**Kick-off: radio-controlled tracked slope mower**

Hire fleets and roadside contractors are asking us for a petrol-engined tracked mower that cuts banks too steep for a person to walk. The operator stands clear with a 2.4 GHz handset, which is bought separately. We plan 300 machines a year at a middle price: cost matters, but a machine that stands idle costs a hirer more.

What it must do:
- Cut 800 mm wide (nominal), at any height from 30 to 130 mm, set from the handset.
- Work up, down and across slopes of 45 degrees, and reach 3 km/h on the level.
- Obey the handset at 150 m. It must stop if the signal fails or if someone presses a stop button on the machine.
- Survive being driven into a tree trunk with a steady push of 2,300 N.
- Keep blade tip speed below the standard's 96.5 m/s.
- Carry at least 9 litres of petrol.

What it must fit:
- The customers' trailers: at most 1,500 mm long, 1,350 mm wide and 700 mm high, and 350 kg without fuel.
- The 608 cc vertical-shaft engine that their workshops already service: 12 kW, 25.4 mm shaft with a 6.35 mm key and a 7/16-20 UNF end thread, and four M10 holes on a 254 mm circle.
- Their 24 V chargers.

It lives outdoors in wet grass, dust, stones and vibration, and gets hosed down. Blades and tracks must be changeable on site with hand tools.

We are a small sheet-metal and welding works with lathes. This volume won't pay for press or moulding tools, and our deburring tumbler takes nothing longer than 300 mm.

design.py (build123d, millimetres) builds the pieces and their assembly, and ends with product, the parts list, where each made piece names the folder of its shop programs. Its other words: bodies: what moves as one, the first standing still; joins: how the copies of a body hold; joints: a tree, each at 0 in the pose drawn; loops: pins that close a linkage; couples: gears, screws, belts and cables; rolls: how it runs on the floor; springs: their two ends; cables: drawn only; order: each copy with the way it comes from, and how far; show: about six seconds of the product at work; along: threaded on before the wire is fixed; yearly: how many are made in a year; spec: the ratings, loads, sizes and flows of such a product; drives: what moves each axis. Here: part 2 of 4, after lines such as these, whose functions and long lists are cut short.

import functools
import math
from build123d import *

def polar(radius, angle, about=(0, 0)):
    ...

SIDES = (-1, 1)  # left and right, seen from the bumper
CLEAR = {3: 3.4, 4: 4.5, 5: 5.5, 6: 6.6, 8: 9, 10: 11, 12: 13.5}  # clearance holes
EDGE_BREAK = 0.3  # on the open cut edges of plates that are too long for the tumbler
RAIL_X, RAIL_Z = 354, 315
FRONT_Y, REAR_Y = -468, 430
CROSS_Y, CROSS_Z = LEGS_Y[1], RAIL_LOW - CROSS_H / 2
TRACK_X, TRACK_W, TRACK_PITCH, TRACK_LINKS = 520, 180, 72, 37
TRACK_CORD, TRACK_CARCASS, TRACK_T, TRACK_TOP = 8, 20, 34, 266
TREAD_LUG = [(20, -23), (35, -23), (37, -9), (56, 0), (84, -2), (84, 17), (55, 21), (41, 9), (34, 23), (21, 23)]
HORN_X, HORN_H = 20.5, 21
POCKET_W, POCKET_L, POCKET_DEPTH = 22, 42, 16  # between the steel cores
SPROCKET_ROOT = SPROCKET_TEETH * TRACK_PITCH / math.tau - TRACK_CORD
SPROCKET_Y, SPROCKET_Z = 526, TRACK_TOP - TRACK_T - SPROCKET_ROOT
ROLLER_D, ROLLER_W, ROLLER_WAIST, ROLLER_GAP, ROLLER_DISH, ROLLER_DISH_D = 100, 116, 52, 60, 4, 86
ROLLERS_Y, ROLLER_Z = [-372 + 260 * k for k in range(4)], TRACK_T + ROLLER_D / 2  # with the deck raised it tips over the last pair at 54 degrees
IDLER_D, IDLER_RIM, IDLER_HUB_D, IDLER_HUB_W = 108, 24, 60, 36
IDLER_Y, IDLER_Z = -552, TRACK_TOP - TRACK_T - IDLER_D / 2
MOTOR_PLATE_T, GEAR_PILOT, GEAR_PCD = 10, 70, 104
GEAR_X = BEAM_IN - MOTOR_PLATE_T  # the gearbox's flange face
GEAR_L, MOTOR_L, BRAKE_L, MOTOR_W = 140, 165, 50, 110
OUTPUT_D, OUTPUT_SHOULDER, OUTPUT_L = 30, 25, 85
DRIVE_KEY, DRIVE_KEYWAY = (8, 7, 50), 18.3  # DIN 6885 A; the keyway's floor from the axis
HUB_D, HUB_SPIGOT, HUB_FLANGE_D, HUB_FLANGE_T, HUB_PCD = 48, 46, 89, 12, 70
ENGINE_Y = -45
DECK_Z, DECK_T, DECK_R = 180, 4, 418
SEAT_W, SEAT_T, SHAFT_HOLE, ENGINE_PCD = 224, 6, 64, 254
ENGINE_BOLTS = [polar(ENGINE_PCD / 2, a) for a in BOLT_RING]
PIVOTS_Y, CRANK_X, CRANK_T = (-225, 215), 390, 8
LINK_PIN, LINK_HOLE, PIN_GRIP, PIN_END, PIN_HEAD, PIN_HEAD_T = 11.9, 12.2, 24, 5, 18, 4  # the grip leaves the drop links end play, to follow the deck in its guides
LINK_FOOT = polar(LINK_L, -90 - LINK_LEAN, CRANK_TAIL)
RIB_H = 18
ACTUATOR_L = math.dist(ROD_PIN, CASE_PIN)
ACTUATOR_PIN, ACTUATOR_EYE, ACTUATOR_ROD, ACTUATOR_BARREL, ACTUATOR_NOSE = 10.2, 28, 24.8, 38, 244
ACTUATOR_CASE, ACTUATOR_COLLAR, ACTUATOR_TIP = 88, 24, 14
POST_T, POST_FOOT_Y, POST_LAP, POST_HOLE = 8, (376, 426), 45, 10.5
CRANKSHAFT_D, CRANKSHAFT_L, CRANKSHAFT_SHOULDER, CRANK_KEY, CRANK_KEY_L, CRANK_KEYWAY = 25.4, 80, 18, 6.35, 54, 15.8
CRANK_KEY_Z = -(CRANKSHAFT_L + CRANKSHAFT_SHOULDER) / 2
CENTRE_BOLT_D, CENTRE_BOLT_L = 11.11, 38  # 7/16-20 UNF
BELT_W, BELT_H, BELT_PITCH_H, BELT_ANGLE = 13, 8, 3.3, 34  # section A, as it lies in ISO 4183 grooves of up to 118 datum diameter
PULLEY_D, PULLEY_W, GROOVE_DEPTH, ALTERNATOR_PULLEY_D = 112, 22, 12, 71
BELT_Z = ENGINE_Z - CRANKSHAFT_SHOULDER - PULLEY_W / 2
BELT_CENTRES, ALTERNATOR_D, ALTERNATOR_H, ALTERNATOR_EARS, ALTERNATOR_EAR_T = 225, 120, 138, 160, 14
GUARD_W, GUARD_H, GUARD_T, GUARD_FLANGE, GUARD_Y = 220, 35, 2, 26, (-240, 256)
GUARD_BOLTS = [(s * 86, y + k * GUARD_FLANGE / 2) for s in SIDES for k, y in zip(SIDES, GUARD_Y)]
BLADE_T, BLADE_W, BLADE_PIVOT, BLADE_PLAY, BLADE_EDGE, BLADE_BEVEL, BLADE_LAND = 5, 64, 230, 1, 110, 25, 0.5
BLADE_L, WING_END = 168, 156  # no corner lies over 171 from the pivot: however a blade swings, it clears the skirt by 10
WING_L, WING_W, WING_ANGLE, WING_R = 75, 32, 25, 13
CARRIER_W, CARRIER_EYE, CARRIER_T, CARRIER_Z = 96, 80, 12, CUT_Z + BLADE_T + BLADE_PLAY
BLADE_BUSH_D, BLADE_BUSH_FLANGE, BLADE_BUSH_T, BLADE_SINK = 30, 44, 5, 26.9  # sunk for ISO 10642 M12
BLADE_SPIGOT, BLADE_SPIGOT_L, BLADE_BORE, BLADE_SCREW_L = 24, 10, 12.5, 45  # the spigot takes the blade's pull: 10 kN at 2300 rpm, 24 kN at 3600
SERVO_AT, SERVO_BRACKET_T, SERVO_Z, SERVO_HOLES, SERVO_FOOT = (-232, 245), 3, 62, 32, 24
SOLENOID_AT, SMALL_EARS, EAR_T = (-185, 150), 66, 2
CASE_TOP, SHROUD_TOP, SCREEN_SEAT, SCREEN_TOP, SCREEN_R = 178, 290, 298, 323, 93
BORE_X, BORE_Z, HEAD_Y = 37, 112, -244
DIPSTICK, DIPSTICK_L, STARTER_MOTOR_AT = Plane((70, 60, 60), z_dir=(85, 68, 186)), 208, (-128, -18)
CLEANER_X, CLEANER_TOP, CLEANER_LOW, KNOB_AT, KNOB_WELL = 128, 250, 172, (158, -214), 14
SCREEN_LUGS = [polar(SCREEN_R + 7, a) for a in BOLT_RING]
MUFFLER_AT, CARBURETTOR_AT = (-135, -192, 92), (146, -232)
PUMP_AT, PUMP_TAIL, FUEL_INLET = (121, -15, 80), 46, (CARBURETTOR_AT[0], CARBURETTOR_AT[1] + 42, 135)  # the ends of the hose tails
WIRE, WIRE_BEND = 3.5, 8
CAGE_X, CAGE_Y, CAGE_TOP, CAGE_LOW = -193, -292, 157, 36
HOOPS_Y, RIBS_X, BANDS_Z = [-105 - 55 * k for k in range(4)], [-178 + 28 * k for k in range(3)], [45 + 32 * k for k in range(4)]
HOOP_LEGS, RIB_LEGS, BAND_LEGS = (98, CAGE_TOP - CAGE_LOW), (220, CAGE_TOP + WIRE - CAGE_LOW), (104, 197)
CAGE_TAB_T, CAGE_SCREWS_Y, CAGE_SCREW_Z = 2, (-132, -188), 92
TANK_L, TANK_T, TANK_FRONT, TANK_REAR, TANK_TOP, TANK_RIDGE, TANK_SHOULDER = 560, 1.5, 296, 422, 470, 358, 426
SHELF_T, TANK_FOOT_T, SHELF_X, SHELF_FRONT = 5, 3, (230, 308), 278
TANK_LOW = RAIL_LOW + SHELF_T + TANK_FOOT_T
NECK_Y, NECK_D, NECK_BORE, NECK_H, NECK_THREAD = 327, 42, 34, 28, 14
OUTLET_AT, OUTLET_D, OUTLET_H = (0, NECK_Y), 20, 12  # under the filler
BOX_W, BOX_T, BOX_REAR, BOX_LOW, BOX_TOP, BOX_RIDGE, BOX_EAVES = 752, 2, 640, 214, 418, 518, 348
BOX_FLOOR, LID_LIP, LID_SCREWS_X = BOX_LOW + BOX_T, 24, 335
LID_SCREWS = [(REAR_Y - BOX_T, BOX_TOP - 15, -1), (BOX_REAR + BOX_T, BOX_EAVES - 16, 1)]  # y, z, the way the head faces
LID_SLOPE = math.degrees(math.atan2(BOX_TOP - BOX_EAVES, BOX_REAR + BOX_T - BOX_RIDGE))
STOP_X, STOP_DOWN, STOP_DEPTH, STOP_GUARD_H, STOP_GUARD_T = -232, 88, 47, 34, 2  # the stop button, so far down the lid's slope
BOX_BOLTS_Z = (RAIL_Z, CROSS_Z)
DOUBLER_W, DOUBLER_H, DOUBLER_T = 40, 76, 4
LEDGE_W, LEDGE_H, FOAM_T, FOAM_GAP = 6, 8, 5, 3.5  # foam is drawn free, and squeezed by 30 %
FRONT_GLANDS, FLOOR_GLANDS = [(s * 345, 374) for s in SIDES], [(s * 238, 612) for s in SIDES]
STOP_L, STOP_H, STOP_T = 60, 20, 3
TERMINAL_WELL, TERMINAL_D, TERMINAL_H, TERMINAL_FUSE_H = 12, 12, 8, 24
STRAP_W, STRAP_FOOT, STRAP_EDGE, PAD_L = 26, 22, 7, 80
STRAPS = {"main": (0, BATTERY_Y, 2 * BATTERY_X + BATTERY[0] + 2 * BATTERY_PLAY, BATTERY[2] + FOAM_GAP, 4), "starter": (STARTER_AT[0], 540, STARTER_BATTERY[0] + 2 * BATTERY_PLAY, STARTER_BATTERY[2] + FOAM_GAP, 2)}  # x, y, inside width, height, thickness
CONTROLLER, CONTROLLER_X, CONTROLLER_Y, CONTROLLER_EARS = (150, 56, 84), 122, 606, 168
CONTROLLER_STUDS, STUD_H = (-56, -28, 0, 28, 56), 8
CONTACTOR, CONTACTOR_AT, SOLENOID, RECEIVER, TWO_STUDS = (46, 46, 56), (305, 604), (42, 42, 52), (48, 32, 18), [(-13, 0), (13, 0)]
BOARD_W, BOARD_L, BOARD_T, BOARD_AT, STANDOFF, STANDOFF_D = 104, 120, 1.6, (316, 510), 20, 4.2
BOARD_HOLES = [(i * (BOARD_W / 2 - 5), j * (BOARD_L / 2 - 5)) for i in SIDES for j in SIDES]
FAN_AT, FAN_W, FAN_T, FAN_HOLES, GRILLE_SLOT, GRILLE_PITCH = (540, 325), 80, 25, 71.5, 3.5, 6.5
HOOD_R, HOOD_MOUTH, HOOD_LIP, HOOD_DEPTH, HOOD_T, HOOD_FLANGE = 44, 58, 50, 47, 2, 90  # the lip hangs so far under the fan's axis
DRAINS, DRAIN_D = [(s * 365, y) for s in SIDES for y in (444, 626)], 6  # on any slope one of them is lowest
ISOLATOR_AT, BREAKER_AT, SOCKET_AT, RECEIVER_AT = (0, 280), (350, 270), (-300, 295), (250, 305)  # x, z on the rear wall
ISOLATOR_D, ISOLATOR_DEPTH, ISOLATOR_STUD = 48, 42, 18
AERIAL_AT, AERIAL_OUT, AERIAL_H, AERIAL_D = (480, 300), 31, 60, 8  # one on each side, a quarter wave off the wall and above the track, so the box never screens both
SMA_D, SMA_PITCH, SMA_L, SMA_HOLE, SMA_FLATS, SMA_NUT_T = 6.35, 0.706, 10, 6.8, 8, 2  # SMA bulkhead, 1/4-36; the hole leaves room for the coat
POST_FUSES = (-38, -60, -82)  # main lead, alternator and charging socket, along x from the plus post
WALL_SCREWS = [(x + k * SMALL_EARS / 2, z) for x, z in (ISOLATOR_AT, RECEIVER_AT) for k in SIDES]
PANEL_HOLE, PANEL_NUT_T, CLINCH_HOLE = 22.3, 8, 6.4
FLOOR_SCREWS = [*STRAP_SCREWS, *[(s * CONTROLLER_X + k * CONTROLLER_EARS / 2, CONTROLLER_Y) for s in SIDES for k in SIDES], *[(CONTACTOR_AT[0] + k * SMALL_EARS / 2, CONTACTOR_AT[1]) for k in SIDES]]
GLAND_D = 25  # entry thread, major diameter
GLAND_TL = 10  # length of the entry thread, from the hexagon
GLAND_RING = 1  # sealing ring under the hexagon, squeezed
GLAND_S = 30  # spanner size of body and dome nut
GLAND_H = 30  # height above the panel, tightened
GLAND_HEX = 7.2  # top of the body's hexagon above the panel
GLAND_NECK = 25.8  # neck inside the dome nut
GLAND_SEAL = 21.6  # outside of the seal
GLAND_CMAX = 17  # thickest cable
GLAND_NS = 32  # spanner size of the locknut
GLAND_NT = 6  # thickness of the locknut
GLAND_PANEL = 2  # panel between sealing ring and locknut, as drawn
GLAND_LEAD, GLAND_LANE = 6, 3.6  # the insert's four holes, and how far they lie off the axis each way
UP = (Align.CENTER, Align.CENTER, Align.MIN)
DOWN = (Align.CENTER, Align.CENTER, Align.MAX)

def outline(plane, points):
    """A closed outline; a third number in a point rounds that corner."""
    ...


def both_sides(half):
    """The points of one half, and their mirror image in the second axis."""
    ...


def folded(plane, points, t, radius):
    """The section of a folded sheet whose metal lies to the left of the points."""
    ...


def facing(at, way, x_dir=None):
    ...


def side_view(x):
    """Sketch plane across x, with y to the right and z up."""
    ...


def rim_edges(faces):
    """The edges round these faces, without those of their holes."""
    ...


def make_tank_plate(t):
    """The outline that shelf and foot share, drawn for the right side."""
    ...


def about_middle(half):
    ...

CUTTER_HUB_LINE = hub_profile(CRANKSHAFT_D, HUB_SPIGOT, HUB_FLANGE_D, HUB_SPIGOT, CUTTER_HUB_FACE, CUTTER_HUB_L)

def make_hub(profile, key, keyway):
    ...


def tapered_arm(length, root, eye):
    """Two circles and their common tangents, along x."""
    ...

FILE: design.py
def make_deck_rib():
    """Stands on the deck along each side, with an eye for each drop link."""
    eye = RAIL_Z + LINK_FOOT[1] - DECK_Z
    reach = (PIVOTS_Y[1] - PIVOTS_Y[0]) / 2
    with BuildPart() as rib:
        extrude(outline(Plane.YZ, both_sides([(reach + 20, 0), (reach + 17, eye + 15, 14), (reach - 14, eye + 15, 14), (reach - 45, RIB_H, 20)])), amount=CRANK_T / 2, both=True)
        with Locations(Plane.YZ), Locations((-reach, eye), (reach, eye)):
            Hole(LINK_HOLE / 2)
    return rib.part


def make_belt_guard():
    """A tray under the deck that shuts the belt in. It drops off over the cutter hub, and the pulley covers that hole."""
    (front, rear), half, bend = GUARD_Y, GUARD_W / 2, 2 * GUARD_T
    hat = [(front - GUARD_FLANGE, -GUARD_T), (front, -GUARD_T), (front, -GUARD_H), (rear, -GUARD_H), (rear, -GUARD_T), (rear + GUARD_FLANGE, -GUARD_T)]
    sides = [(-half, -0.5), (-half, -GUARD_H), (half, -GUARD_H), (half, -0.5)]
    with BuildPart() as guard:
        extrude(folded(Plane.YZ, hat, GUARD_T, GUARD_T), amount=half - bend, both=True)
        extrude(folded(Plane.XZ.offset(bend + 1 - rear), sides, GUARD_T, GUARD_T), amount=rear - front - 2 * (bend + 1))
        with Locations((0, ENGINE_Y)):
            Hole(HUB_FLANGE_D / 2 + 2.5)
        with Locations(*GUARD_BOLTS):
            Hole(CLEAR[6] / 2)
    return guard.part


def make_servo_bracket():
    """The upright's front face lies at y = 0."""
    t = SERVO_BRACKET_T
    with BuildPart() as bracket:
        extrude(folded(Plane.YZ, [(0, SERVO_Z + 30), (0, 0), (36, 0)], t, t), amount=30, both=True)
        with Locations((0, SERVO_FOOT)), GridLocations(SERVO_HOLES, 0, 2, 1):
            Hole(CLEAR[6] / 2)
        with Locations(Plane.XZ), Locations((0, SERVO_Z)), GridLocations(SERVO_HOLES, 0, 2, 1):
            Hole(CLEAR[6] / 2)
    return bracket.part


def groove_line(pitch_d):
    """The V of a section A pulley, from its lower rim to its upper one."""
    rim = pitch_d / 2 + BELT_PITCH_H
    floor = BELT_W / 2 - GROOVE_DEPTH * math.tan(math.radians(BELT_ANGLE / 2))
    return [(rim, -BELT_W / 2), (rim - GROOVE_DEPTH, -floor), (rim - GROOVE_DEPTH, floor), (rim, BELT_W / 2)]


def make_engine_pulley():
    rim, bore, half = PULLEY_D / 2 + BELT_PITCH_H, CRANKSHAFT_D / 2, PULLEY_W / 2
    face = [(rim, half - 0.5), (rim - 0.5, half), (bore + 0.5, half), (bore, half - 0.5)]
    with BuildPart() as pulley:
        revolve(outline(Plane.XZ, groove_line(PULLEY_D) + about_middle(face)), Axis.Z)
        Box(CRANK_KEYWAY, CRANK_KEY, PULLEY_W, align=(Align.MIN, Align.CENTER, Align.CENTER), mode=Mode.SUBTRACT)
    return pulley.part


def make_cutter_hub():
    return make_hub(CUTTER_HUB_LINE, CRANK_KEY, CRANK_KEYWAY)


def make_blade_carrier_blank():
    with BuildPart() as carrier:
        with BuildSketch():
            with PolarLocations(0, 2):
                add(tapered_arm(BLADE_PIVOT, CARRIER_W / 2, CARRIER_EYE / 2))
            Circle(HUB_SPIGOT / 2 + 0.15, mode=Mode.SUBTRACT)
            with PolarLocations(HUB_PCD / 2, 4, 45):
                Circle(CLEAR[10] / 2, mode=Mode.SUBTRACT)
            with GridLocations(2 * BLADE_PIVOT, 0, 2, 1):
                Circle(BLADE_SPIGOT / 2, mode=Mode.SUBTRACT)
        extrude(amount=CARRIER_T)
    return carrier.part


def make_blade_carrier():
    with BuildPart() as carrier:
        add(make_blade_carrier_blank())
        chamfer(rim_edges(carrier.faces().filter_by(Axis.Z)), EDGE_BREAK)
    return carrier.part


def make_blade_blank():
    """About its pivot. It cuts toward -y, clockwise from above; the wing on the trailing edge lifts the grass."""
    half, root = BLADE_W / 2, BLADE_W / 2 + 6
    with BuildPart() as blade:
        extrude(outline(Plane.XY, [(-half, -half, half - 1), (BLADE_L, -half), (BLADE_L, half), (-half, half, half - 1)]), amount=BLADE_T)
        extrude(folded(side_view(WING_END), [(half, 0), (root, 0), polar(WING_W, WING_ANGLE, (root, 0))], BLADE_T, WING_R), amount=-WING_L)
        Hole((BLADE_BUSH_D + BLADE_PLAY) / 2)
    return blade.part


def make_blade():
    edge = (-BLADE_W / 2, BLADE_LAND)
    with BuildPart() as blade:
        add(make_blade_blank())
        extrude(outline(side_view(BLADE_L), [edge, polar(3 * BLADE_T, BLADE_BEVEL, edge), (edge[0], 3 * BLADE_T)]), amount=-BLADE_EDGE, mode=Mode.SUBTRACT)
    return blade.part


BLADE_SHOULDER = BLADE_BUSH_T + BLADE_T + BLADE_PLAY
BLADE_BUSH_L = BLADE_SHOULDER + BLADE_SPIGOT_L
BLADE_BUSH_LINE = [(BLADE_SPIGOT / 2 - 1, BLADE_BUSH_L), (BLADE_SPIGOT / 2 - 0.1, BLADE_BUSH_L - 0.9), (BLADE_SPIGOT / 2 - 0.1, BLADE_SHOULDER), (BLADE_BUSH_D / 2 - 0.3, BLADE_SHOULDER), (BLADE_BUSH_D / 2, BLADE_SHOULDER - 0.3),
                   (BLADE_BUSH_D / 2, BLADE_BUSH_T), (BLADE_BUSH_FLANGE / 2, BLADE_BUSH_T), (BLADE_BUSH_FLANGE / 2, 0)]


def make_blade_bush():
    """Its spigot sits in the carrier, the screw clamps its shoulder, and the blade swings on its neck."""
    with BuildPart() as bush:
        revolve(outline(Plane.XZ, [*BLADE_BUSH_LINE, (BLADE_SINK / 2, 0), (BLADE_BORE / 2, (BLADE_SINK - BLADE_BORE) / 2), (BLADE_BORE / 2, BLADE_BUSH_L)]), Axis.Z)
    return bush.part


# Muffler cage


def make_wire(legs):
    """One bend, with a leg along +x and one along +y."""
    with BuildPart() as wire:
        with BuildLine():
            FilletPolyline((legs[0], 0), (0, 0), (0, legs[1]), radius=WIRE_BEND)
        with BuildSketch(side_view(legs[0])):
            Circle(WIRE / 2)
        sweep()
    return wire.part


def make_cage_hoop():
    return make_wire(HOOP_LEGS)


def make_cage_rib():
    return make_wire(RIB_LEGS)


def make_cage_band():
    return make_wire(BAND_LEGS)


def make_cage_tab():
    with BuildPart() as tab:
        with BuildSketch():
            RectangleRounded(20, HOOPS_Y[0] - HOOPS_Y[2] + 14, 3)
        extrude(amount=CAGE_TAB_T)
        with GridLocations(0, CAGE_SCREWS_Y[0] - CAGE_SCREWS_Y[1], 1, 2):
            Hole(CLEAR[6] / 2)
    return tab.part


# Tank


def make_tank_shell():
    """Front, top and the slope behind the ridge."""
    with BuildPart() as shell:
        extrude(folded(Plane.YZ, [(TANK_REAR, TANK_SHOULDER), (TANK_RIDGE, TANK_TOP), (TANK_FRONT, TANK_TOP), (TANK_FRONT, TANK_LOW)], TANK_T, TANK_T), amount=TANK_L / 2, both=True)
        with Locations((0, NECK_Y)):
            Hole(NECK_BORE / 2)
    return shell.part


def make_tank_floor():
    """Floor and back."""
    with BuildPart() as floor:
        extrude(folded(Plane.YZ, [(TANK_FRONT + TANK_T, TANK_LOW), (TANK_REAR - 0.8, TANK_LOW), (TANK_REAR - 0.8, TANK_SHOULDER - 1.3)], TANK_T, TANK_T), amount=TANK_L / 2, both=True)
        with Locations(OUTLET_AT):
            Hole(10 / 2)
    return floor.part


def make_tank_end():
    with BuildPart() as end:
        extrude(outline(Plane.YZ, [(TANK_FRONT, TANK_LOW), (TANK_REAR, TANK_LOW, 3), (TANK_REAR, TANK_SHOULDER), (TANK_RIDGE, TANK_TOP, 3), (TANK_FRONT, TANK_TOP, 3)]), amount=TANK_T / 2, both=True)
    return end.part


NECK_LINE = [(NECK_BORE / 2, 0), (NECK_D / 2 - 1.5, 0), (NECK_D / 2 - 1.5, NECK_H - NECK_THREAD - 1.5), (NECK_D / 2, NECK_H - NECK_THREAD), (NECK_D / 2, NECK_H - 1.5), (NECK_D / 2 - 1.5, NECK_H), (NECK_BORE / 2, NECK_H)]


def make_filler_neck():
    with BuildPart() as neck:
        revolve(outline(Plane.XZ, NECK_LINE), Axis.Z)  # M42 x 2, for the cap
    return neck.part


def make_outlet_boss():
    with BuildPart() as boss:
        Cylinder(OUTLET_D / 2, OUTLET_H, align=UP)
        Hole(10 / 2)  # M10, for the tap
    return boss.part


def make_tank_foot():
    return make_tank_plate(TANK_FOOT_T)


# Electrical box


def make_box_tray():
    front, rear = Plane.XZ.offset(-REAR_Y), Plane.XZ.offset(BOX_T - BOX_REAR)
    with BuildPart() as tray:
        extrude(folded(Plane.YZ, [(REAR_Y, BOX_TOP - 5), (REAR_Y, BOX_LOW), (BOX_REAR, BOX_LOW), (BOX_REAR, BOX_EAVES - 6)], BOX_T, BOX_T), amount=BOX_W / 2, both=True)
        with BuildSketch(front):
            with Locations(*[(s * RAIL_X, z) for s in SIDES for z in BOX_BOLTS_Z]):
                Circle(CLEAR[10] / 2)
            with Locations(*FRONT_GLANDS):
                Circle(GLAND_D / 2 + 0.1)
            with Locations(*[(s * LID_SCREWS_X, LID_SCREWS[0][1]) for s in SIDES]):
                Circle(CLINCH_HOLE / 2)
        extrude(amount=-BOX_T, mode=Mode.SUBTRACT)
        with BuildSketch(rear):
            with Locations(BREAKER_AT, SOCKET_AT):
                Circle(PANEL_HOLE / 2)  # 22 mm panel devices, IEC 60947-5-1
            with Locations(ISOLATOR_AT):
                Circle(ISOLATOR_D / 2 + 0.5)
            with Locations(RECEIVER_AT):
                Circle(12 / 2)
            with Locations(*WALL_SCREWS, *[(s * LID_SCREWS_X, LID_SCREWS[1][1]) for s in SIDES]):
                Circle(CLINCH_HOLE / 2)
        extrude(amount=-BOX_T, mode=Mode.SUBTRACT)
        with BuildSketch(Plane.XY.offset(BOX_LOW)):
            with Locations(*FLOOR_GLANDS):
                Circle(GLAND_D / 2 + 0.1)
            with Locations(*FLOOR_SCREWS):
                Circle(CLINCH_HOLE / 2)
            with Locations(BOARD_AT), Locations(*BOARD_HOLES):
                Circle(STANDOFF_D / 2)
            with Locations(*DRAINS):
                Circle(DRAIN_D / 2)
        extrude(amount=BOX_T, mode=Mode.SUBTRACT)
    return tray.part


def make_box_side():
    """Stands a little proud of the lid. The fan blows out through the right grille and draws in through the left."""
    front, rear = REAR_Y - BOX_T, BOX_REAR + BOX_T
    with BuildPart() as side:
        with BuildSketch(Plane.YZ):
            add(outline(Plane.XY, [(REAR_Y, BOX_LOW, 3), (rear, BOX_LOW, 3), (rear, BOX_EAVES + 2, 4), (BOX_RIDGE + 1, BOX_TOP + 2, 4), (front, BOX_TOP + 2, 3), (front, BOX_TOP - LID_LIP), (REAR_Y, BOX_TOP - LID_LIP - 4)]))
            with Locations(FAN_AT):
                for k in range(-5, 6):
                    with Locations((0, GRILLE_PITCH * k)):
                        SlotOverall(2 * round(math.sqrt((FAN_W / 2 - 2) ** 2 - (GRILLE_PITCH * k) ** 2)), GRILLE_SLOT, mode=Mode.SUBTRACT)
                with GridLocations(FAN_HOLES, FAN_HOLES, 2, 2):
                    Circle(CLEAR[5] / 2, mode=Mode.SUBTRACT)
            with Locations(AERIAL_AT):
                Circle(SMA_HOLE / 2, mode=Mode.SUBTRACT)
        extrude(amount=BOX_T / 2, both=True)
    return side.part


def on_lid(x, down):
    y, z = polar(down, -LID_SLOPE, (BOX_RIDGE, BOX_TOP))
    return facing((x, y, z), (0, *polar(1, 90 - LID_SLOPE)), (1, 0, 0))


def make_box_lid_blank():
    front, rear = REAR_Y - BOX_T, BOX_REAR + BOX_T
    with BuildPart() as lid:
        extrude(folded(Plane.YZ, [(rear, BOX_EAVES - LID_LIP), (rear, BOX_EAVES), (BOX_RIDGE, BOX_TOP), (front, BOX_TOP), (front, BOX_TOP - LID_LIP)], BOX_T, BOX_T), amount=BOX_W / 2 - 0.5, both=True)
        with Locations(*[facing((s * LID_SCREWS_X, y, z), (0, way, 0)) for s in SIDES for y, z, way in LID_SCREWS]):
            Hole(CLEAR[5] / 2, BOX_T)
        with Locations(on_lid(STOP_X, STOP_DOWN)):
            Hole(PANEL_HOLE / 2, BOX_T)  # IEC 60947-5-1
    return lid.part


def make_box_lid():
    with BuildPart() as lid:
        add(make_box_lid_blank())
        ends, lips = lid.faces().filter_by(Axis.X), lid.faces().filter_by(Axis.Z).sort_by(Axis.Z)[:2]
        chamfer(rim_edges(ends + lips), EDGE_BREAK)
    return lid.part


def make_roof_strip(depth, height):
    """Follows the lid's line from wall to wall, so far under its outer face."""
    ridge = (BOX_RIDGE - depth * math.tan(math.radians(LID_SLOPE / 2)), BOX_TOP - depth)
    eaves = polar((BOX_REAR - BOX_T - 0.5 - ridge[0]) / math.cos(math.radians(LID_SLOPE)), -LID_SLOPE, ridge)
    with BuildPart() as strip:
        extrude(folded(Plane.YZ, [eaves, ridge, (REAR_Y + BOX_T + 0.5, ridge[1])], height, 2 * LEDGE_H - depth - height), amount=LEDGE_W / 2, both=True)
    return strip.part


def make_lid_ledge():
    """Carries the foam that keeps rain out of the gap between lid and side."""
    return make_roof_strip(BOX_T + FOAM_GAP, LEDGE_H)


def make_box_doubler():
    """Spreads the two bolts' load over the front wall."""
    with BuildPart() as doubler:
        with BuildSketch():
            RectangleRounded(DOUBLER_W, DOUBLER_H, 5)
        extrude(amount=DOUBLER_T)
        with GridLocations(0, RAIL_Z - CROSS_Z, 1, 2):
            Hole(CLEAR[10] / 2)
    return doubler.part


def make_battery_stop():
    with BuildPart() as stop:
        extrude(outline(Plane.XZ, both_sides([(STOP_L / 2, 0), (STOP_L / 2, STOP_H, 4)])), amount=STOP_T / 2, both=True)
    return stop.part


def make_strap(width, height, t):
    half = width / 2
    hat = [(-half - STRAP_FOOT, 0), (-half, 0), (-half, height), (half, height), (half, 0), (half + STRAP_FOOT, 0)]
    with BuildPart() as strap:
        extrude(folded(Plane.XZ, hat, t, t), amount=STRAP_W / 2, both=True)
        with GridLocations(width + 2 * (STRAP_FOOT - STRAP_EDGE), 0, 2, 1):
            Hole(CLEAR[5] / 2)
    return strap.part


def make_battery_strap():
    return make_strap(*STRAPS["main"][2:])


def make_starter_strap():
    return make_strap(*STRAPS["starter"][2:])


def make_relay_board():
    with BuildPart() as board:
        with BuildSketch():
            Rectangle(BOARD_W, BOARD_L)
            with Locations(*BOARD_HOLES):
                Circle(3.2 / 2, mode=Mode.SUBTRACT)
        extrude(amount=BOARD_T)
    return board.part


# Bought: tracks


def track_line(out):
    """The track's path, out from its inner face, from the top of the sprocket forward."""
    wheels = [(SPROCKET_Y, SPROCKET_Z, SPROCKET_ROOT), (IDLER_Y, IDLER_Z, IDLER_D / 2), (ROLLERS_Y[0], ROLLER_Z, ROLLER_D / 2), (ROLLERS_Y[-1], ROLLER_Z, ROLLER_D / 2)]
    runs = list(zip(wheels, wheels[1:] + wheels[:1]))
    normals = [math.degrees(math.atan2(b[1] - a[1], b[0] - a[0]) - math.acos((a[2] - b[2]) / math.dist(a[:2], b[:2]))) for a, b in runs]
    with BuildLine(Plane.YZ) as line:
        for (a, b), normal, following in zip(runs, normals, normals[1:] + normals[:1]):
            Line(polar(a[2] + out, normal, a), polar(b[2] + out, normal, b))
            CenterArc(b[:2], b[2] + out, normal, (following - normal) % 360)
    return line.edges()


def track_stations(phase):
    """A place on the inner face at each pitch: x across, y along, z outward."""
    edges = track_line(TRACK_CORD)
    total, places = sum(e.length for e in edges), []
    for k in range(TRACK_LINKS):
        run = (k + phase) * total / TRACK_LINKS
        for edge in edges:
            if run <= edge.length:
                break
            run -= edge.length
        along = edge % (run / edge.length)
        outward = along.cross(Vector(1, 0, 0))
        places.append(facing(edge @ (run / edge.length) - outward * TRACK_CORD, outward, (1, 0, 0)))
    return places


def make_track():
    half = TRACK_W / 2
    start = Plane.XZ.offset(-SPROCKET_Y).shift_origin((0, SPROCKET_Y, TRACK_TOP - TRACK_T))
    path = Wire(track_line(0))
    with BuildPart() as lug:
        top = outline(Plane.XY.offset(TRACK_T + 2), TREAD_LUG)
        loft([top, Pos(0, 0, TRACK_CARCASS - TRACK_T - 10) * offset(top, 4, kind=Kind.INTERSECTION, mode=Mode.PRIVATE)], ruled=True)
    with BuildPart() as horns:
        for s in SIDES:
            loft([Pos(s * HORN_X, 0, 3) * outline(Plane.XY, both_sides([(6.5, -14), (6.5, 14)])), Pos(s * HORN_X, 0, -HORN_H) * outline(Plane.XY, both_sides([(3, -6), (3, 6)]))])
    with BuildPart() as track:
        with Locations(*track_stations(0.25), *[p * Rot(0, 0, 180) for p in track_stations(0.75)]):
            add(lug.part)
        sweep(outline(start, both_sides([(half - 1, 10), (half - 1, TRACK_CARCASS), (half - 18, TRACK_T)])), path, mode=Mode.INTERSECT)  # the lugs' crown
        sweep(outline(start, both_sides([(half - 28, 0), (half, 6), (half, TRACK_CARCASS - 3), (half - 12, TRACK_CARCASS), (15, TRACK_CARCASS), (13, TRACK_CARCASS + 4)])), path)
        with Locations(*track_stations(0.5)):
            add(horns.part)
        with Locations(*track_stations(0)):
            Box(POCKET_W, POCKET_L, 2 * POCKET_DEPTH, mode=Mode.SUBTRACT)
        with Locations(*track_stations(0.5)), Locations((0, 0, TRACK_CARCASS + 2.5)):
            Box(32, 4, 4, align=UP, mode=Mode.SUBTRACT)  # a groove across the middle rib at each core
    return track.part


# Bought: gearmotors, with z outward from the flange face


def make_gearbox():
    with BuildPart() as gearbox:
        Cylinder(GEAR_PCD / 2 + 10, 22, align=DOWN)
        Cylinder(MOTOR_W / 2 - 3, GEAR_L, align=DOWN)
        Cylinder(GEAR_PILOT / 2, 6, align=UP)
        with BuildSketch(Plane.XY.offset(-GEAR_L)):
            RectangleRounded(MOTOR_W, MOTOR_W, 12)
        extrude(amount=22)
        with PolarLocations(GEAR_PCD / 2, 4, 45):
            Cylinder(10 / 2, 18, align=DOWN, mode=Mode.SUBTRACT)
        Cylinder(OUTPUT_D / 2 + 5.05, 120, mode=Mode.SUBTRACT)
    return gearbox.part


def make_gearbox_output():
    width, height, length = DRIVE_KEY
    with BuildPart() as shaft:
        with Locations((0, 0, OUTPUT_SHOULDER)):
            Cylinder(OUTPUT_D / 2 + 5, OUTPUT_SHOULDER + 59.9, align=DOWN)
            Cylinder(OUTPUT_D / 2 - 0.01, OUTPUT_L - OUTPUT_SHOULDER, align=UP)
        chamfer(shaft.edges().group_by(Axis.Z)[-1], 1)
        with BuildSketch(side_view(OUTPUT_D / 2 - 4)), Locations((0, (OUTPUT_SHOULDER + OUTPUT_L) / 2)):
            SlotOverall(length, width, rotation=90)
        extrude(amount=height, mode=Mode.SUBTRACT)
        with Locations((0, 0, OUTPUT_L)):
            Hole(10 / 2, 24)
    return shaft.part


def make_track_motor():
    with BuildPart() as motor:
        with BuildSketch(Plane.XY.offset(-GEAR_L)):
            RectangleRounded(MOTOR_W, MOTOR_W, 22)
            with PolarLocations(MOTOR_W / 2, 2), GridLocations(0, 12, 1, 5):
                Rectangle(8, 6, mode=Mode.SUBTRACT)  # cooling grooves
        extrude(amount=-MOTOR_L)
        with Locations((0, 0, FLOOR_GLANDS[1][0] - GEAR_X)):
            Box(40, MOTOR_W + 24, 56)  # terminal boxes, for either hand
    return motor.part


def make_track_brake():
    with BuildPart() as brake:
        with Locations((0, 0, -GEAR_L - MOTOR_L)):
            Cylinder(MOTOR_W / 2 - 5, BRAKE_L, align=DOWN)
        fillet(brake.edges().group_by(Axis.Z)[0], 8)
    return brake.part


# Bought: actuators, with z from the rear pin along the rod, and the motor toward +y

ACTUATOR_MOTOR = Location((20, 0, ACTUATOR_CASE - 20), (-90, 0, 0))


def make_actuator_case():
    with BuildPart() as case:
        with BuildSketch(Plane.XY.offset(22)):
            RectangleRounded(50, 46, 6)
        extrude(amount=ACTUATOR_CASE - 22)
        with BuildSketch(Plane.XY.offset(32)):
            Rectangle(60, 60)
            RectangleRounded(48, 44, 5, mode=Mode.SUBTRACT)
        extrude(amount=1, mode=Mode.SUBTRACT)  # the rear cover's seam
        with BuildSketch(Plane.XZ):
            Circle(12)
            Rectangle(24, 24, align=(Align.CENTER, Align.MIN))
        extrude(amount=ACTUATOR_EYE / 2, both=True)
        Box(30, POST_T + 1, 43.8, mode=Mode.SUBTRACT)
        with Locations(Plane.XZ):
            Hole(ACTUATOR_PIN / 2)
        with Locations((0, 0, ACTUATOR_CASE)):
            Cylinder(22.5, ACTUATOR_COLLAR, align=UP)
            with Locations((ACTUATOR_BARREL / 2 + 1, 0)):
                Box(16, 22, ACTUATOR_COLLAR, align=UP)  # hood over the end switches' leads
        with Locations(ACTUATOR_MOTOR):
            Cylinder(21, 44)  # worm housing
            with Locations((0, 0, 22)):
                Cone(21, 30, 10, align=UP)
                with Locations((0, 0, 10)), GridLocations(0, 52, 1, 2):
                    Cylinder(3.5, 10, align=DOWN)  # the motor's screws
    return case.part


def make_actuator_motor():
    with BuildPart() as motor:
        with Locations(ACTUATOR_MOTOR), Locations((0, 0, 32)):
            Cylinder(30, 78, align=UP)
            with Locations((0, 0, 78)):
                Cylinder(31, 5, align=UP)
                Cylinder(12, 9, align=UP)
                with GridLocations(0, 46, 1, 2):
                    Cylinder(3.5, 7.5, align=UP)  # tie screws
    return motor.part


def make_actuator_barrel():
    with BuildPart() as barrel:
        with BuildSketch(Plane.XY.offset(ACTUATOR_CASE + ACTUATOR_COLLAR)):
            Circle(ACTUATOR_BARREL / 2)
            with Locations((ACTUATOR_BARREL / 2 - 2, 0)):
                RectangleRounded(14, 17, 3)  # channel for the end switches
            Circle(ACTUATOR_ROD / 2 + 0.05, mode=Mode.SUBTRACT)
        extrude(amount=ACTUATOR_NOSE - ACTUATOR_CASE - ACTUATOR_COLLAR - 7)
    return barrel.part


def make_actuator_wiper():
    with BuildPart() as wiper:
        with BuildSketch(Plane.XY.offset(ACTUATOR_NOSE)):
            Circle(ACTUATOR_BARREL / 2 + 0.5)
            with Locations((ACTUATOR_BARREL / 2 - 2, 0)):
                RectangleRounded(15, 18, 3)
            Circle(ACTUATOR_ROD / 2 + 0.05, mode=Mode.SUBTRACT)
        extrude(amount=-7)
    return wiper.part


def make_actuator_rod():
    with BuildPart() as rod:
        with Locations((0, 0, ACTUATOR_L + ACTUATOR_TIP)):
            Cylinder(ACTUATOR_ROD / 2, 190, align=DOWN)
        with Locations(Plane.XZ), Locations((0, ACTUATOR_L)):
            Cylinder(10, ACTUATOR_ROD)  # flat faces for the lugs
            Hole(ACTUATOR_PIN / 2)
    return rod.part


def make_actuator_cap():
    with BuildPart() as cap:
        with Locations((0, 0, ACTUATOR_L + ACTUATOR_TIP)):
            Cylinder(ACTUATOR_ROD / 2, 2.5, align=UP)
        chamfer(cap.edges().group_by(Axis.Z)[-1], 1.5)
    return cap.part


# Bought: engine


def make_engine_block():
    with BuildPart() as block:
        Cylinder(118, 42, align=UP)  # sump
        Cylinder(SHAFT_HOLE / 2 - 1, CRANKSHAFT_SHOULDER - 4, align=DOWN)
        with Locations(*ENGINE_BOLTS):
            Cylinder(17, 32, align=UP)
        with BuildSketch(Plane.XY.offset(42)):
            RectangleRounded(214, 214, 60)
        extrude(amount=CASE_TOP - 42)
        with Locations(facing((BORE_X, -90, BORE_Z), (0, -1, 0))):
            Cylinder(52, 130, align=UP)
        with BuildSketch(*[Plane.XZ.offset(116 + 10 * k) for k in range(10)]), Locations((BORE_X, BORE_Z)):
            RectangleRounded(136, 126, 24)  # cooling fins
        extrude(amount=3)
        with BuildSketch(Plane.XZ.offset(-HEAD_Y)), Locations((BORE_X, BORE_Z)):
            RectangleRounded(130, 112, 14)
        extrude(amount=-30)
        with Locations(DIPSTICK):
            Cylinder(14, 96, align=UP)
        Hole(17.55)
        with Locations(*ENGINE_BOLTS):
            Cylinder(10 / 2, 24, align=UP, mode=Mode.SUBTRACT)
    return block.part


def make_crankshaft():
    """With its flywheel and fan. The end is SAE J609: 1 inch, 1/4 key, 7/16-20."""
    with BuildPart() as shaft:
        with Locations((0, 0, -CRANKSHAFT_L)):
            Cylinder(CRANKSHAFT_D / 2 - 0.01, CRANKSHAFT_L, align=UP)
        chamfer(shaft.edges().group_by(Axis.Z)[0], 1)
        with Locations((0, 0, -CRANKSHAFT_SHOULDER)):
            Cylinder(17.5, SHROUD_TOP + CRANKSHAFT_SHOULDER, align=UP)
        with Locations((0, 0, CASE_TOP + 0.2)):
            Cylinder(84, 60, align=UP)
            with PolarLocations(66, 14):
                Box(32, 3, SHROUD_TOP - CASE_TOP, rotation=(0, 0, 25), align=UP)
        with BuildSketch(side_view(CRANK_KEYWAY - 0.3 - CRANK_KEY)), Locations((0, CRANK_KEY_Z)):
            SlotOverall(CRANK_KEY_L, CRANK_KEY, rotation=90)
        extrude(amount=CRANK_KEY, mode=Mode.SUBTRACT)
        with Locations((0, 0, -CRANKSHAFT_L)):
            Cylinder(CENTRE_BOLT_D / 2, 30, align=UP, mode=Mode.SUBTRACT)
    return shaft.part


def shroud_crown(drop):
    """The blower housing seen from the side, lowered by drop."""
    with BuildSketch(Plane.YZ) as crown:
        with BuildLine():
            Polyline((-295, SHROUD_TOP - 62 - drop), (-295, CASE_TOP - 5), (125, CASE_TOP - 5), (125, SHROUD_TOP - drop), (-85, SHROUD_TOP - drop))
            TangentArc((-85, SHROUD_TOP - drop), (-295, SHROUD_TOP - 62 - drop), tangent=(-1, 0))
        make_face()
    return crown.sketch

def make_engine_shroud():
    label = outline(Plane.XY.offset(CASE_TOP + 40), both_sides([(57, -126, 6), (52, -224, 9)]))
    with BuildPart() as rim:  # round the label's recess
        extrude(offset(label, 3, mode=Mode.PRIVATE), amount=SHROUD_TOP)
        extrude(shroud_crown(-1.5), amount=150, both=True, mode=Mode.INTERSECT)
    with BuildPart() as sunk:  # the label's recess, the grooves on the nose and the creases along the shoulders
        extrude(label, amount=SHROUD_TOP)
        with Locations((0, -241, CASE_TOP)), GridLocations(17, 0, 7, 1):
            Box(2.5, 20, SHROUD_TOP, align=UP)
        for s in SIDES:
            extrude(outline(Plane.XY.offset(CASE_TOP), [(s * 96, -75), (s * 98.5, -75), (s * 82.5, -248), (s * 80, -248)]), amount=SHROUD_TOP)
        extrude(shroud_crown(2), amount=150, both=True, mode=Mode.SUBTRACT)
    with BuildPart() as starter_hood:
        with Locations((*STARTER_MOTOR_AT, CASE_TOP)):
            Cylinder(40, 50, align=UP)
        fillet(starter_hood.edges().group_by(Axis.Z)[-1], 22)
    with BuildPart() as shroud:
        extrude(outline(Plane.XY.offset(CASE_TOP), both_sides([(114, 114, 52), (127, -20, 400), (118, -180, 400), (106, -274, 32)])), amount=SHROUD_TOP)
        extrude(shroud_crown(0), amount=150, both=True, mode=Mode.INTERSECT)
        fillet(shroud.edges().filter_by(lambda e: e.bounding_box().min.Z > CASE_TOP + 1 and abs((e @ 0.5).X) > 1 or abs((e @ 0.5).X) <= 1 and (e @ 0.5).Z > CASE_TOP + 1).filter_by(lambda e: len([f for f in shroud.faces() if abs(f.normal_at().Z) < 0.01 and e in f.edges()]) == 1), 24)
        add(rim.part)
        add(sunk.part, mode=Mode.SUBTRACT)
        extrude(outline(Plane.YZ, [(-222, CASE_TOP), (-280, CASE_TOP + 30), (-280, CASE_TOP)]), amount=150, both=True, mode=Mode.SUBTRACT)  # the nose rises over the valve cover
        add(starter_hood.part)
        revolve(outline(Plane.XZ, [(0, SHROUD_TOP - 20), (SCREEN_R + 17, SHROUD_TOP - 20), (SCREEN_R + 14, SHROUD_TOP + 1, 3), (SCREEN_R + 5, SHROUD_TOP + 3), (SCREEN_R + 3, SCREEN_SEAT), (0, SCREEN_SEAT)]), Axis.Z)
        with Locations(*[(x, y, SCREEN_SEAT) for x, y in SCREEN_LUGS]):
            Cylinder(6.5, 12, align=DOWN)
        with Locations(facing((CLEANER_X, -175, 215), (-1, 0, 0))):
            Cylinder(17, 20, align=UP)  # air duct to the cleaner
        Hole(SCREEN_R - 6)
    return shroud.part


def make_fan_screen():
    with BuildPart() as screen:
        with BuildSketch(Plane.XY.offset(SCREEN_TOP)):
            for k in range(9):
                Circle(SCREEN_R - 9.5 * k)
                if k < 8:
                    Circle(SCREEN_R - 9.5 * k - 3.5, mode=Mode.SUBTRACT)
            with PolarLocations(SCREEN_R / 2, 10):
                Rectangle(SCREEN_R - 4, 2.5)
            with PolarLocations(SCREEN_R - 21, 10, 18):
                Rectangle(38, 2.5)
        extrude(amount=-4)
        with BuildSketch(Plane.XY.offset(SCREEN_SEAT)):
            Circle(SCREEN_R)
            Circle(SCREEN_R - 3.5, mode=Mode.SUBTRACT)
        extrude(amount=SCREEN_TOP - SCREEN_SEAT - 4)
        with Locations((0, 0, SCREEN_SEAT + 6)), PolarLocations(SCREEN_R, 72, 2.5):
            Box(10, 4, SCREEN_TOP - SCREEN_SEAT - 12, align=UP, mode=Mode.SUBTRACT)
        revolve(outline(Plane.XZ, [(0, SCREEN_TOP), (16, SCREEN_TOP), (10, SCREEN_TOP + 2.5, 12), (0, SCREEN_TOP + 2.5)]), Axis.Z)  # the hub's dome
        with BuildSketch(Plane.XY.offset(SCREEN_SEAT)):
            with PolarLocations(SCREEN_R + 5, 4, 45):
                RectangleRounded(16, 13, 4)
        extrude(amount=3)  # lugs
        with BuildSketch(Plane.XY.offset(SCREEN_SEAT + 3)), Locations(*SCREEN_LUGS):
            RegularPolygon(3.5, 6, major_radius=False)
        extrude(amount=3)  # their screws
    return screen.part


def make_valve_cover():
    with BuildPart() as cover:
        with BuildSketch(Plane.XZ.offset(-HEAD_Y)), Locations((BORE_X, BORE_Z)):
            RectangleRounded(118, 96, 10)
        extrude(amount=8)
        for depth, width, height in ((8, 104, 84), (38, 100, 80), (48, 92, 62)):
            with BuildSketch(Plane.XZ.offset(depth - HEAD_Y)), Locations((BORE_X, BORE_Z)):
                RectangleRounded(width, height, 8)
        loft(ruled=True)
        with BuildSketch(Plane.XZ.offset(8 - HEAD_Y)), Locations((BORE_X, BORE_Z)), GridLocations(104, 82, 2, 2):
            RegularPolygon(5.5, 6)
        extrude(amount=7)
    return cover.part


def make_air_cleaner():
    plan = [(CLEANER_X, -48, 30), (208, -48, 44), (226, -168, 140), (194, -254, 34), (CLEANER_X, -254, 28)]
    with BuildPart() as cleaner:
        extrude(outline(Plane.XY.offset(CLEANER_LOW), plan), amount=CLEANER_TOP - CLEANER_LOW)
        fillet(cleaner.edges().group_by(Axis.Z)[-1], 20)
        extrude(outline(Plane.XY.offset(CLEANER_LOW + 26), [(CLEANER_X + 2, -44, 30), (211, -44, 46), (231, -168, 140), (197, -259, 36), (CLEANER_X + 2, -259, 28)]), amount=5)  # the lid's seam
        extrude(offset(outline(Plane.XY.offset(CLEANER_TOP), plan), -21, mode=Mode.PRIVATE), amount=1.5)  # raised panel
        with BuildSketch(Plane.XY.offset(CLEANER_TOP)), Locations((KNOB_AT[0] + 12, -130)), GridLocations(12, 0, 3, 1):
            SlotOverall(96, 5, rotation=90)
        extrude(amount=1.5, mode=Mode.SUBTRACT)
        with BuildSketch(Plane.XY.offset(CLEANER_TOP - KNOB_WELL)), Locations((KNOB_AT[0], KNOB_AT[1] - 10)):
            SlotOverall(62, 42, rotation=90)
        extrude(amount=2 * KNOB_WELL, mode=Mode.SUBTRACT)
    return cleaner.part


def make_cleaner_knob():
    with BuildPart() as knob:
        with Locations((*KNOB_AT, CLEANER_TOP - KNOB_WELL)):
            Cylinder(17, 14, align=UP)
            fillet(knob.edges().group_by(Axis.Z)[-1], 5)
            Box(6, 38, 24, align=UP)
            Cylinder(7, 22, align=UP)
    return knob.part


def make_carburettor():
    with BuildPart() as carburettor:
        with Locations(facing((BORE_X + 65, -229, 128), (1, 0, 0))):
            Cylinder(14, 75, align=UP)
            Cylinder(3, 111, align=UP)  # stud
        with BuildSketch(side_view(BORE_X + 162)), Locations((-229, 128)):
            RegularPolygon(5, 6, major_radius=False)
        extrude(amount=6)  # its nut
        with Locations(facing((BORE_X + 162, -229, 128), (-1, 0, 0))):
            Cone(7, 11, 22, align=UP)  # the air elbow's boss
        with Locations((*CARBURETTOR_AT, CLEANER_LOW)):
            Box(46, 36, 60, align=DOWN)
            Cylinder(22, 80, align=DOWN)  # float bowl
        fillet(carburettor.edges().group_by(Axis.Z)[0], 8)
        with Locations(facing(FUEL_INLET, (0, -1, 0))):
            Cylinder(3.5, 30, align=UP)
    return carburettor.part


def make_fuel_pump():
    """Worked by the crankcase's pulses; it draws from the rear and delivers to the front"""
    with BuildPart() as pump:
        with Locations(facing(PUMP_AT, (1, 0, 0))):
            Cylinder(29, 28)
        fillet(pump.edges().group_by(Axis.X)[-1], 5)
        with Locations(facing(PUMP_AT, (0, 1, 0))):
            Cylinder(3.5, 2 * PUMP_TAIL)
    return pump.part


def make_muffler():
    side, (x, y, z) = CAGE_X + WIRE / 2 + CAGE_TAB_T, MUFFLER_AT
    with BuildPart() as muffler:
        with Locations(MUFFLER_AT):
            Box(86, 168, 96)
        fillet(muffler.edges(), 16)
        with BuildSketch(*[Plane.XZ.offset(shift - y) for shift in (-29, 0)]), Locations((x, z)):
            RectangleRounded(92, 102, 18)  # beads
        extrude(amount=1.5, both=True)
        with Locations(facing((BORE_X - 65, -229, 104), (-1, 0, 0))):
            Cylinder(14, 70, align=UP)  # exhaust pipe
        with BuildLine(side_view(x)):
            FilletPolyline((y - 40, z - 42), (y - 40, z - 62), (y - 92, z - 56), radius=14)
        with BuildSketch(Plane.XY.offset(z - 42)), Locations((x, y - 40)):
            Circle(12)
            Circle(10.5, mode=Mode.SUBTRACT)
        sweep()  # the tail pipe blows forward and up, away from the deck
        with Locations(*[facing((side, screw, CAGE_SCREW_Z), (-1, 0, 0)) for screw in CAGE_SCREWS_Y]):
            Cylinder(8, 16, align=DOWN)
            Cylinder(6 / 2, 13, align=DOWN, mode=Mode.SUBTRACT)
    return muffler.part


def make_spark_plug():
    with BuildPart() as plug:
        with Locations(facing((BORE_X - 65, -229, 142), (-1, 0, 0))):
            Cylinder(7, 30, align=UP)
        with Locations(facing((BORE_X - 95, -220, 142), (0, -1, 0))):
            Cylinder(9, 62, align=UP)
    return plug.part


def make_starter_motor():
    with BuildPart() as starter:
        with Locations((STARTER_MOTOR_AT[0] - 10, STARTER_MOTOR_AT[1], CASE_TOP)):
            Cylinder(29, 110, align=DOWN)
        fillet(starter.edges().group_by(Axis.Z)[0], 6)
    return starter.part


def make_governor_plate():
    with BuildPart() as plate:
        extrude(outline(side_view(134), [(-20, 120, 4), (70, 120, 4), (92, 208, 8), (0, 208, 8)]), amount=14)
        with Locations((107, 20, 135)):
            Box(28, 40, 20, align=(Align.MIN, Align.CENTER, Align.CENTER))
        with Locations((148, 66, 188)):
            Box(30, 30, 22, align=(Align.MIN, Align.CENTER, Align.CENTER))  # throttle lever and cable clamp
        with Locations((158, 72, 199), (171, 60, 199)):
            Cylinder(5, 7, align=UP)
    return plate.part


def make_dipstick_tube():
    with BuildPart() as tube:
        with Locations(DIPSTICK.offset(96)):
            Cylinder(10, DIPSTICK_L - 96, align=UP)
    return tube.part


def make_dipstick_cap():
    with BuildPart() as cap:
        with BuildSketch(DIPSTICK.offset(DIPSTICK_L)):
            Circle(21)
            with PolarLocations(21.5, 20):
                Circle(1.6, mode=Mode.SUBTRACT)
        extrude(amount=16)
    return cap.part


# Bought: alternator, with z = 0 on the deck, and belt


def make_alternator():
    with BuildPart() as alternator:
        Cylinder(ALTERNATOR_D / 2, ALTERNATOR_H, align=UP)
        chamfer(alternator.edges().group_by(Axis.Z)[-1], 10)
        with Locations((0, 0, 24), (0, 0, 92)), PolarLocations(ALTERNATOR_D / 2, 18):
            Box(8, 8, 26, align=UP, mode=Mode.SUBTRACT)  # cooling slots
        with BuildSketch():
            SlotCenterToCenter(ALTERNATOR_EARS, 28)
        extrude(amount=ALTERNATOR_EAR_T)
        with GridLocations(ALTERNATOR_EARS, 0, 2, 1):
            Hole(CLEAR[10] / 2)
        with Locations((0, 0, ALTERNATOR_H)), GridLocations(50, 0, 2, 1):
            Cylinder(4, 10, align=UP)  # output and earth studs, under rubber boots
        Cylinder(8.55, 120, align=UP, mode=Mode.SUBTRACT)
    return alternator.part


def make_alternator_rotor():
    rim = ALTERNATOR_PULLEY_D / 2 + BELT_PITCH_H
    with BuildPart() as rotor:
        revolve(outline(Plane.XZ.shift_origin((0, 0, BELT_Z - DECK_Z)), [(0, -9), (rim, -9), *groove_line(ALTERNATOR_PULLEY_D), (rim, 9), (8.5, 9), (8.5, DECK_Z - BELT_Z + 119.9), (0, DECK_Z - BELT_Z + 119.9)]), Axis.Z)
    return rotor.part


def make_v_belt():
    """About the engine's pulley, with the alternator's along +x."""
    up, down = BELT_PITCH_H, BELT_PITCH_H - BELT_H
    low = BELT_W / 2 - BELT_H * math.tan(math.radians(BELT_ANGLE / 2))
    path = tapered_arm(BELT_CENTRES, PULLEY_D / 2, ALTERNATOR_PULLEY_D / 2).wire()
    with BuildPart() as belt:
        sweep(outline(Plane(path @ 0, x_dir=(path % 0).cross(Vector(0, 0, 1)), z_dir=path % 0), about_middle([(up, BELT_W / 2), (down, low)])), path)
    return belt.part




def make_battery(size, posts):
    with BuildPart() as battery:
        with BuildSketch():
            RectangleRounded(size[0], size[1], 5)
        extrude(amount=size[2])
        with Locations(*[(x, y, size[2]) for x, y in posts]):
            Box(22, 22, 2 * TERMINAL_WELL, mode=Mode.SUBTRACT)
            with Locations((0, 0, -TERMINAL_WELL)):
                Cylinder(TERMINAL_D / 2, TERMINAL_H, align=UP)
    return battery.part


def make_terminal_fuse():
    """From the floor of the terminal's well."""
    with BuildPart() as fuse:
        Box(20, 20, TERMINAL_FUSE_H, align=UP)
        fillet(fuse.edges().filter_by(Axis.Z), 3)
        Cylinder(TERMINAL_D / 2, TERMINAL_H + 1, align=UP, mode=Mode.SUBTRACT)
    return fuse.part


def make_fuse_holder():
    """A bar on the battery's post, with three fuses hanging beside the battery."""
    with BuildPart() as block:
        add(make_terminal_fuse())
        with Locations((-10, 0, TERMINAL_FUSE_H)):
            Box(-POST_FUSES[-1], 20, 5, align=(Align.MAX, Align.CENTER, Align.MAX))
        with Locations(*[(x, 0, TERMINAL_FUSE_H) for x in POST_FUSES]):
            Box(19, 19, TERMINAL_FUSE_H - 6, align=DOWN)
            Cylinder(3, TERMINAL_FUSE_H + 2, align=DOWN)
    return block.part


def make_battery_pad():
    with BuildPart() as pad:
        Box(PAD_L, STRAP_W - 1, FOAM_T, align=DOWN)
    return pad.part


def make_eared(size, ears, hole, studs=()):
    """A cased unit on a base with two screw ears, and terminal studs on top."""
    with BuildPart() as unit:
        with BuildSketch():
            RectangleRounded(size[0], size[1], min(size[:2]) / 5)
        extrude(amount=size[2])
        with BuildSketch():
            SlotCenterToCenter(ears, 14)
        extrude(amount=EAR_T)
        with GridLocations(ears, 0, 2, 1):
            Hole(hole / 2)
        for x, y in studs:
            with Locations((x, y, size[2])):
                Cylinder(3, STUD_H, align=UP)
    return unit.part


def make_starter_solenoid():
    with BuildPart() as solenoid:
        add(make_eared(SOLENOID, SMALL_EARS, CLEAR[6], TWO_STUDS))
        with Locations((0, -SOLENOID[1] / 2, SOLENOID[2])):
            Box(24, 14, 26, align=(Align.CENTER, Align.MAX, Align.MAX))  # the charging lead's fuse, fed from the input stud
    return solenoid.part


def make_controller():
    with BuildPart() as controller:
        add(make_eared(CONTROLLER, CONTROLLER_EARS, CLEAR[5], [(x, 0) for x in CONTROLLER_STUDS]))
        with Locations((0, CONTROLLER[1] / 2, 6)), GridLocations(10, 0, 12, 1):
            Box(6, 24, CONTROLLER[2], align=UP, mode=Mode.SUBTRACT)  # between the fins
    return controller.part


def make_aerial():
    """Its collar lies on the wall at z = 0; the stub stands along +x."""
    with BuildPart() as aerial:
        Cylinder(SMA_D / 2, SMA_L, align=DOWN)
        with BuildSketch():
            RegularPolygon(11 / 2, 6, major_radius=False)
        extrude(amount=4)
        with BuildLine(Plane.XZ):
            FilletPolyline((0, 4), (0, AERIAL_OUT), (AERIAL_H, AERIAL_OUT), radius=AERIAL_D)
        with BuildSketch(Plane.XY.offset(4)):
            Circle(AERIAL_D / 2)
        sweep()
        fillet(aerial.edges().group_by(Axis.X)[-1], 2)
    return aerial.part


def make_aerial_nut():
    with BuildPart() as nut:
        with BuildSketch(Plane.XY.offset(-BOX_T)):
            RegularPolygon(SMA_FLATS / 2, 6, major_radius=False)
            Circle(SMA_D / 2, mode=Mode.SUBTRACT)
        extrude(amount=-SMA_NUT_T)
    return nut.part


def make_throttle_servo():
    """Its back lies at y = 0."""
    with BuildPart() as servo:
        Box(48, 42, 64, align=(Align.CENTER, Align.MAX, Align.CENTER))
        fillet(servo.edges().filter_by(Axis.Y), 6)
        with Locations((0, -22, 32)):
            Cylinder(14, 10, align=UP)  # cable drum
        with Locations(Plane.XZ), GridLocations(SERVO_HOLES, 0, 2, 1):
            Cylinder(6 / 2, 12, align=UP, mode=Mode.SUBTRACT)
    return servo.part


def make_panel_body(collar, height, behind):
    """A device for a 22 mm hole: its collar in front of the panel, its thread and contacts behind."""
    with BuildPart() as body:
        Cylinder(collar / 2, height, align=UP)
        fillet(body.edges().group_by(Axis.Z)[-1], 1.5)
        Cylinder(22 / 2, 12, align=DOWN)
        Cylinder(19 / 2, behind, align=DOWN)
    return body.part


def make_panel_nut():
    with BuildPart() as nut:
        with BuildSketch(Plane.XY.offset(-BOX_T)):
            RegularPolygon(27 / 2, 6, major_radius=False)
            Circle(22 / 2, mode=Mode.SUBTRACT)
        extrude(amount=-PANEL_NUT_T)
    return nut.part


def make_stop_head():
    with BuildPart() as head:
        revolve(outline(Plane.XZ, [(0, 11), (9, 11), (9, 16), (17.5, 16, 1.5), (17.5, 31, 8), (0, 31)]), Axis.Z)
    return head.part


def make_stop_guard():
    """Two ears keep branches off the head; a palm reaches it from above, and fingers from the sides."""
    with BuildPart() as guard:
        revolve(outline(Plane.XZ, [(PANEL_HOLE / 2, 0), (25, 0), (22.5, STOP_GUARD_H), (20.5, STOP_GUARD_H), (20.5, STOP_GUARD_T), (PANEL_HOLE / 2, STOP_GUARD_T)]), Axis.Z)
        extrude(outline(Plane.XZ, both_sides([(26, -1), (13, STOP_GUARD_H - 0.5, 7)])), amount=30, both=True, mode=Mode.INTERSECT)
    return guard.part


def make_key_barrel():
    """The isolator key's stem, with the bit that the switch holds captive."""
    with BuildPart() as barrel:
        Cylinder(5, 16)
        with Locations((0, 0, -8)):
            Box(15, 4, 4, align=UP)
    return barrel.part


def make_isolator():
    """Its flange lies on the wall; the body and its two M10 studs reach in between the controllers."""
    with BuildPart() as isolator:
        add(make_eared((ISOLATOR_D + 6, ISOLATOR_D + 6, EAR_T), SMALL_EARS, CLEAR[5]))
        Cylinder(20, 8, align=UP)
        Cylinder(ISOLATOR_D / 2, ISOLATOR_DEPTH, align=DOWN)
        with Locations(*[(x, y, -ISOLATOR_DEPTH) for x, y in TWO_STUDS]):
            Cylinder(10 / 2, ISOLATOR_STUD, align=DOWN)
        add(make_key_barrel(), mode=Mode.SUBTRACT)
    return isolator.part


def make_isolator_key():
    with BuildPart() as key:
        add(make_key_barrel())
        with Locations((0, 0, 8)):
            Cylinder(9, 12, align=UP)
            with Locations((0, 0, 10)):
                Box(44, 7, 18, align=UP)
    return key.part


def make_fan():
    with BuildPart() as fan:
        with BuildSketch():
            RectangleRounded(FAN_W, FAN_W, 4)
            Circle(FAN_W / 2 - 2, mode=Mode.SUBTRACT)
            with GridLocations(FAN_HOLES, FAN_HOLES, 2, 2):
                Circle(3.7 / 2, mode=Mode.SUBTRACT)
            Circle(17)
        extrude(amount=FAN_T)
        with PolarLocations(27.5, 4):
            Box(24, 4, 3, align=UP)  # struts
        with Locations((0, 0, 14)), PolarLocations(26, 7):
            Box(21, 22, 1.2, rotation=(40, 0, 0))  # blades
    return fan.part


def make_grille_hood():
    """Its flange lies on the wall at z = 0; +x is up, and the mouth is below."""
    with BuildPart() as hood:
        with BuildSketch():
            RectangleRounded(HOOD_FLANGE, HOOD_FLANGE, 6)
        extrude(amount=HOOD_T)
        for wall, mode in ((0, Mode.ADD), (HOOD_T, Mode.SUBTRACT)):
            with BuildSketch():
                Circle(HOOD_R - wall)
                Rectangle(HOOD_LIP + wall, HOOD_MOUTH - 2 * wall, align=(Align.MAX, Align.CENTER))
            extrude(amount=HOOD_DEPTH - wall, mode=mode)
        with GridLocations(FAN_HOLES, FAN_HOLES, 2, 2):
            Hole(CLEAR[5] / 2)
    return hood.part


def gland_hexagon(s, z, h):
    with BuildPart() as hexagon:
        with Locations((0, 0, z)):
            Cylinder(0.578 * s, h, align=(Align.CENTER, Align.CENTER, Align.MIN))
        chamfer(hexagon.faces().sort_by(Axis.Z)[-1].edges(), 0.05 * s)
        with BuildSketch(Plane.XY.offset(z)):
            RegularPolygon(s / 2, 6, major_radius=False)
        extrude(amount=h, mode=Mode.INTERSECT)
    return hexagon.part


def make_gland_body():
    r, top, end = GLAND_D / 2, 0.66 * GLAND_H, GLAND_RING - GLAND_TL
    with BuildPart() as body:
        add(gland_hexagon(GLAND_S, GLAND_RING, GLAND_HEX - GLAND_RING))
        with BuildSketch(Plane.XZ):  # entry thread below, neck for the dome nut above
            Polygon((0, end), (r - 0.7, end), (r, end + 0.7), (r, GLAND_RING + 0.5), (GLAND_NECK / 2, GLAND_RING + 0.5), (GLAND_NECK / 2, top), (0, top), align=None)
        revolve(axis=Axis.Z)
        with BuildSketch(Plane.XZ):  # cable bore, and the pocket of the seal
            Polygon((0, -GLAND_TL - 1), (GLAND_CMAX / 2 + 0.4, -GLAND_TL - 1), (GLAND_CMAX / 2 + 0.4, GLAND_HEX), (GLAND_SEAL / 2, GLAND_HEX), (GLAND_SEAL / 2, top + 1), (0, top + 1), align=None)
        revolve(axis=Axis.Z, mode=Mode.SUBTRACT)
    return body.part


def make_gland_seal():
    with BuildPart() as seal:
        with BuildSketch(Plane.XZ):
            Polygon((0, GLAND_HEX), (GLAND_SEAL / 2 - 0.05, GLAND_HEX), (GLAND_SEAL / 2 - 0.05, 0.7 * GLAND_H), (GLAND_CMAX / 2 + 0.6, 0.93 * GLAND_H), (0, 0.93 * GLAND_H), align=None)
        revolve(axis=Axis.Z)
        with GridLocations(2 * GLAND_LANE, 2 * GLAND_LANE, 2, 2):
            Hole(GLAND_LEAD / 2)
        with BuildSketch():  # the sealing ring under the hexagon
            Circle(GLAND_S / 2)
            Circle(GLAND_D / 2 + 0.1, mode=Mode.SUBTRACT)
        extrude(amount=GLAND_RING)
    return seal.part


def make_gland_plug():
    with BuildPart() as plug:
        with Locations((0, 0, GLAND_H)):
            Cylinder(GLAND_LEAD / 2, 20, align=DOWN)
    return plug.part


def make_gland_dome_nut():
    low, mouth = GLAND_HEX + 1, GLAND_CMAX / 2 + 0.7
    with BuildPart() as nut:
        add(gland_hexagon(GLAND_S, low, 0.64 * GLAND_H - low))
        with BuildSketch(Plane.XZ):  # the rounded dome
            with BuildLine():
                Polyline((0, low), (0.48 * GLAND_S, low), (0.48 * GLAND_S, 0.7 * GLAND_H))
                RadiusArc((0.48 * GLAND_S, 0.7 * GLAND_H), (mouth + 0.5, GLAND_H), -0.42 * GLAND_S)
                Polyline((mouth + 0.5, GLAND_H), (0, GLAND_H), (0, low))
            make_face()
        revolve(axis=Axis.Z)
        with BuildSketch(Plane.XZ):  # thread, then the cone that squeezes the seal
            Polygon((0, low - 1), (GLAND_NECK / 2 + 0.05, low - 1), (GLAND_NECK / 2 + 0.05, 0.67 * GLAND_H), (GLAND_SEAL / 2, 0.7 * GLAND_H + 0.1), (mouth, 0.93 * GLAND_H), (mouth, GLAND_H + 1), (0, GLAND_H + 1), align=None)
        revolve(axis=Axis.Z, mode=Mode.SUBTRACT)
    return nut.part


def make_gland_locknut():
    with BuildPart() as nut:
        add(gland_hexagon(GLAND_NS, GLAND_PANEL, GLAND_NT), rotation=(180, 0, 0))
        Cylinder(GLAND_D / 2 + 0.05, 4 * GLAND_H, mode=Mode.SUBTRACT)
    return nut.part


def make_fuel_cap():
    """Seats on the neck's rim at z = 0."""
    with BuildPart() as cap:
        revolve(outline(Plane.XZ, [(0, 0), (NECK_D / 2, 0), (NECK_D / 2, -13), (29, -13), (30, 4, 6), (18, 8), (15, 8), (15, 6.5), (12.5, 6.5), (12.5, 9), (0, 10)]), Axis.Z)
        with Locations((0, 0, -13)), PolarLocations(31, 12):
            Cylinder(3, 11, align=UP, mode=Mode.SUBTRACT)
    return cap.part
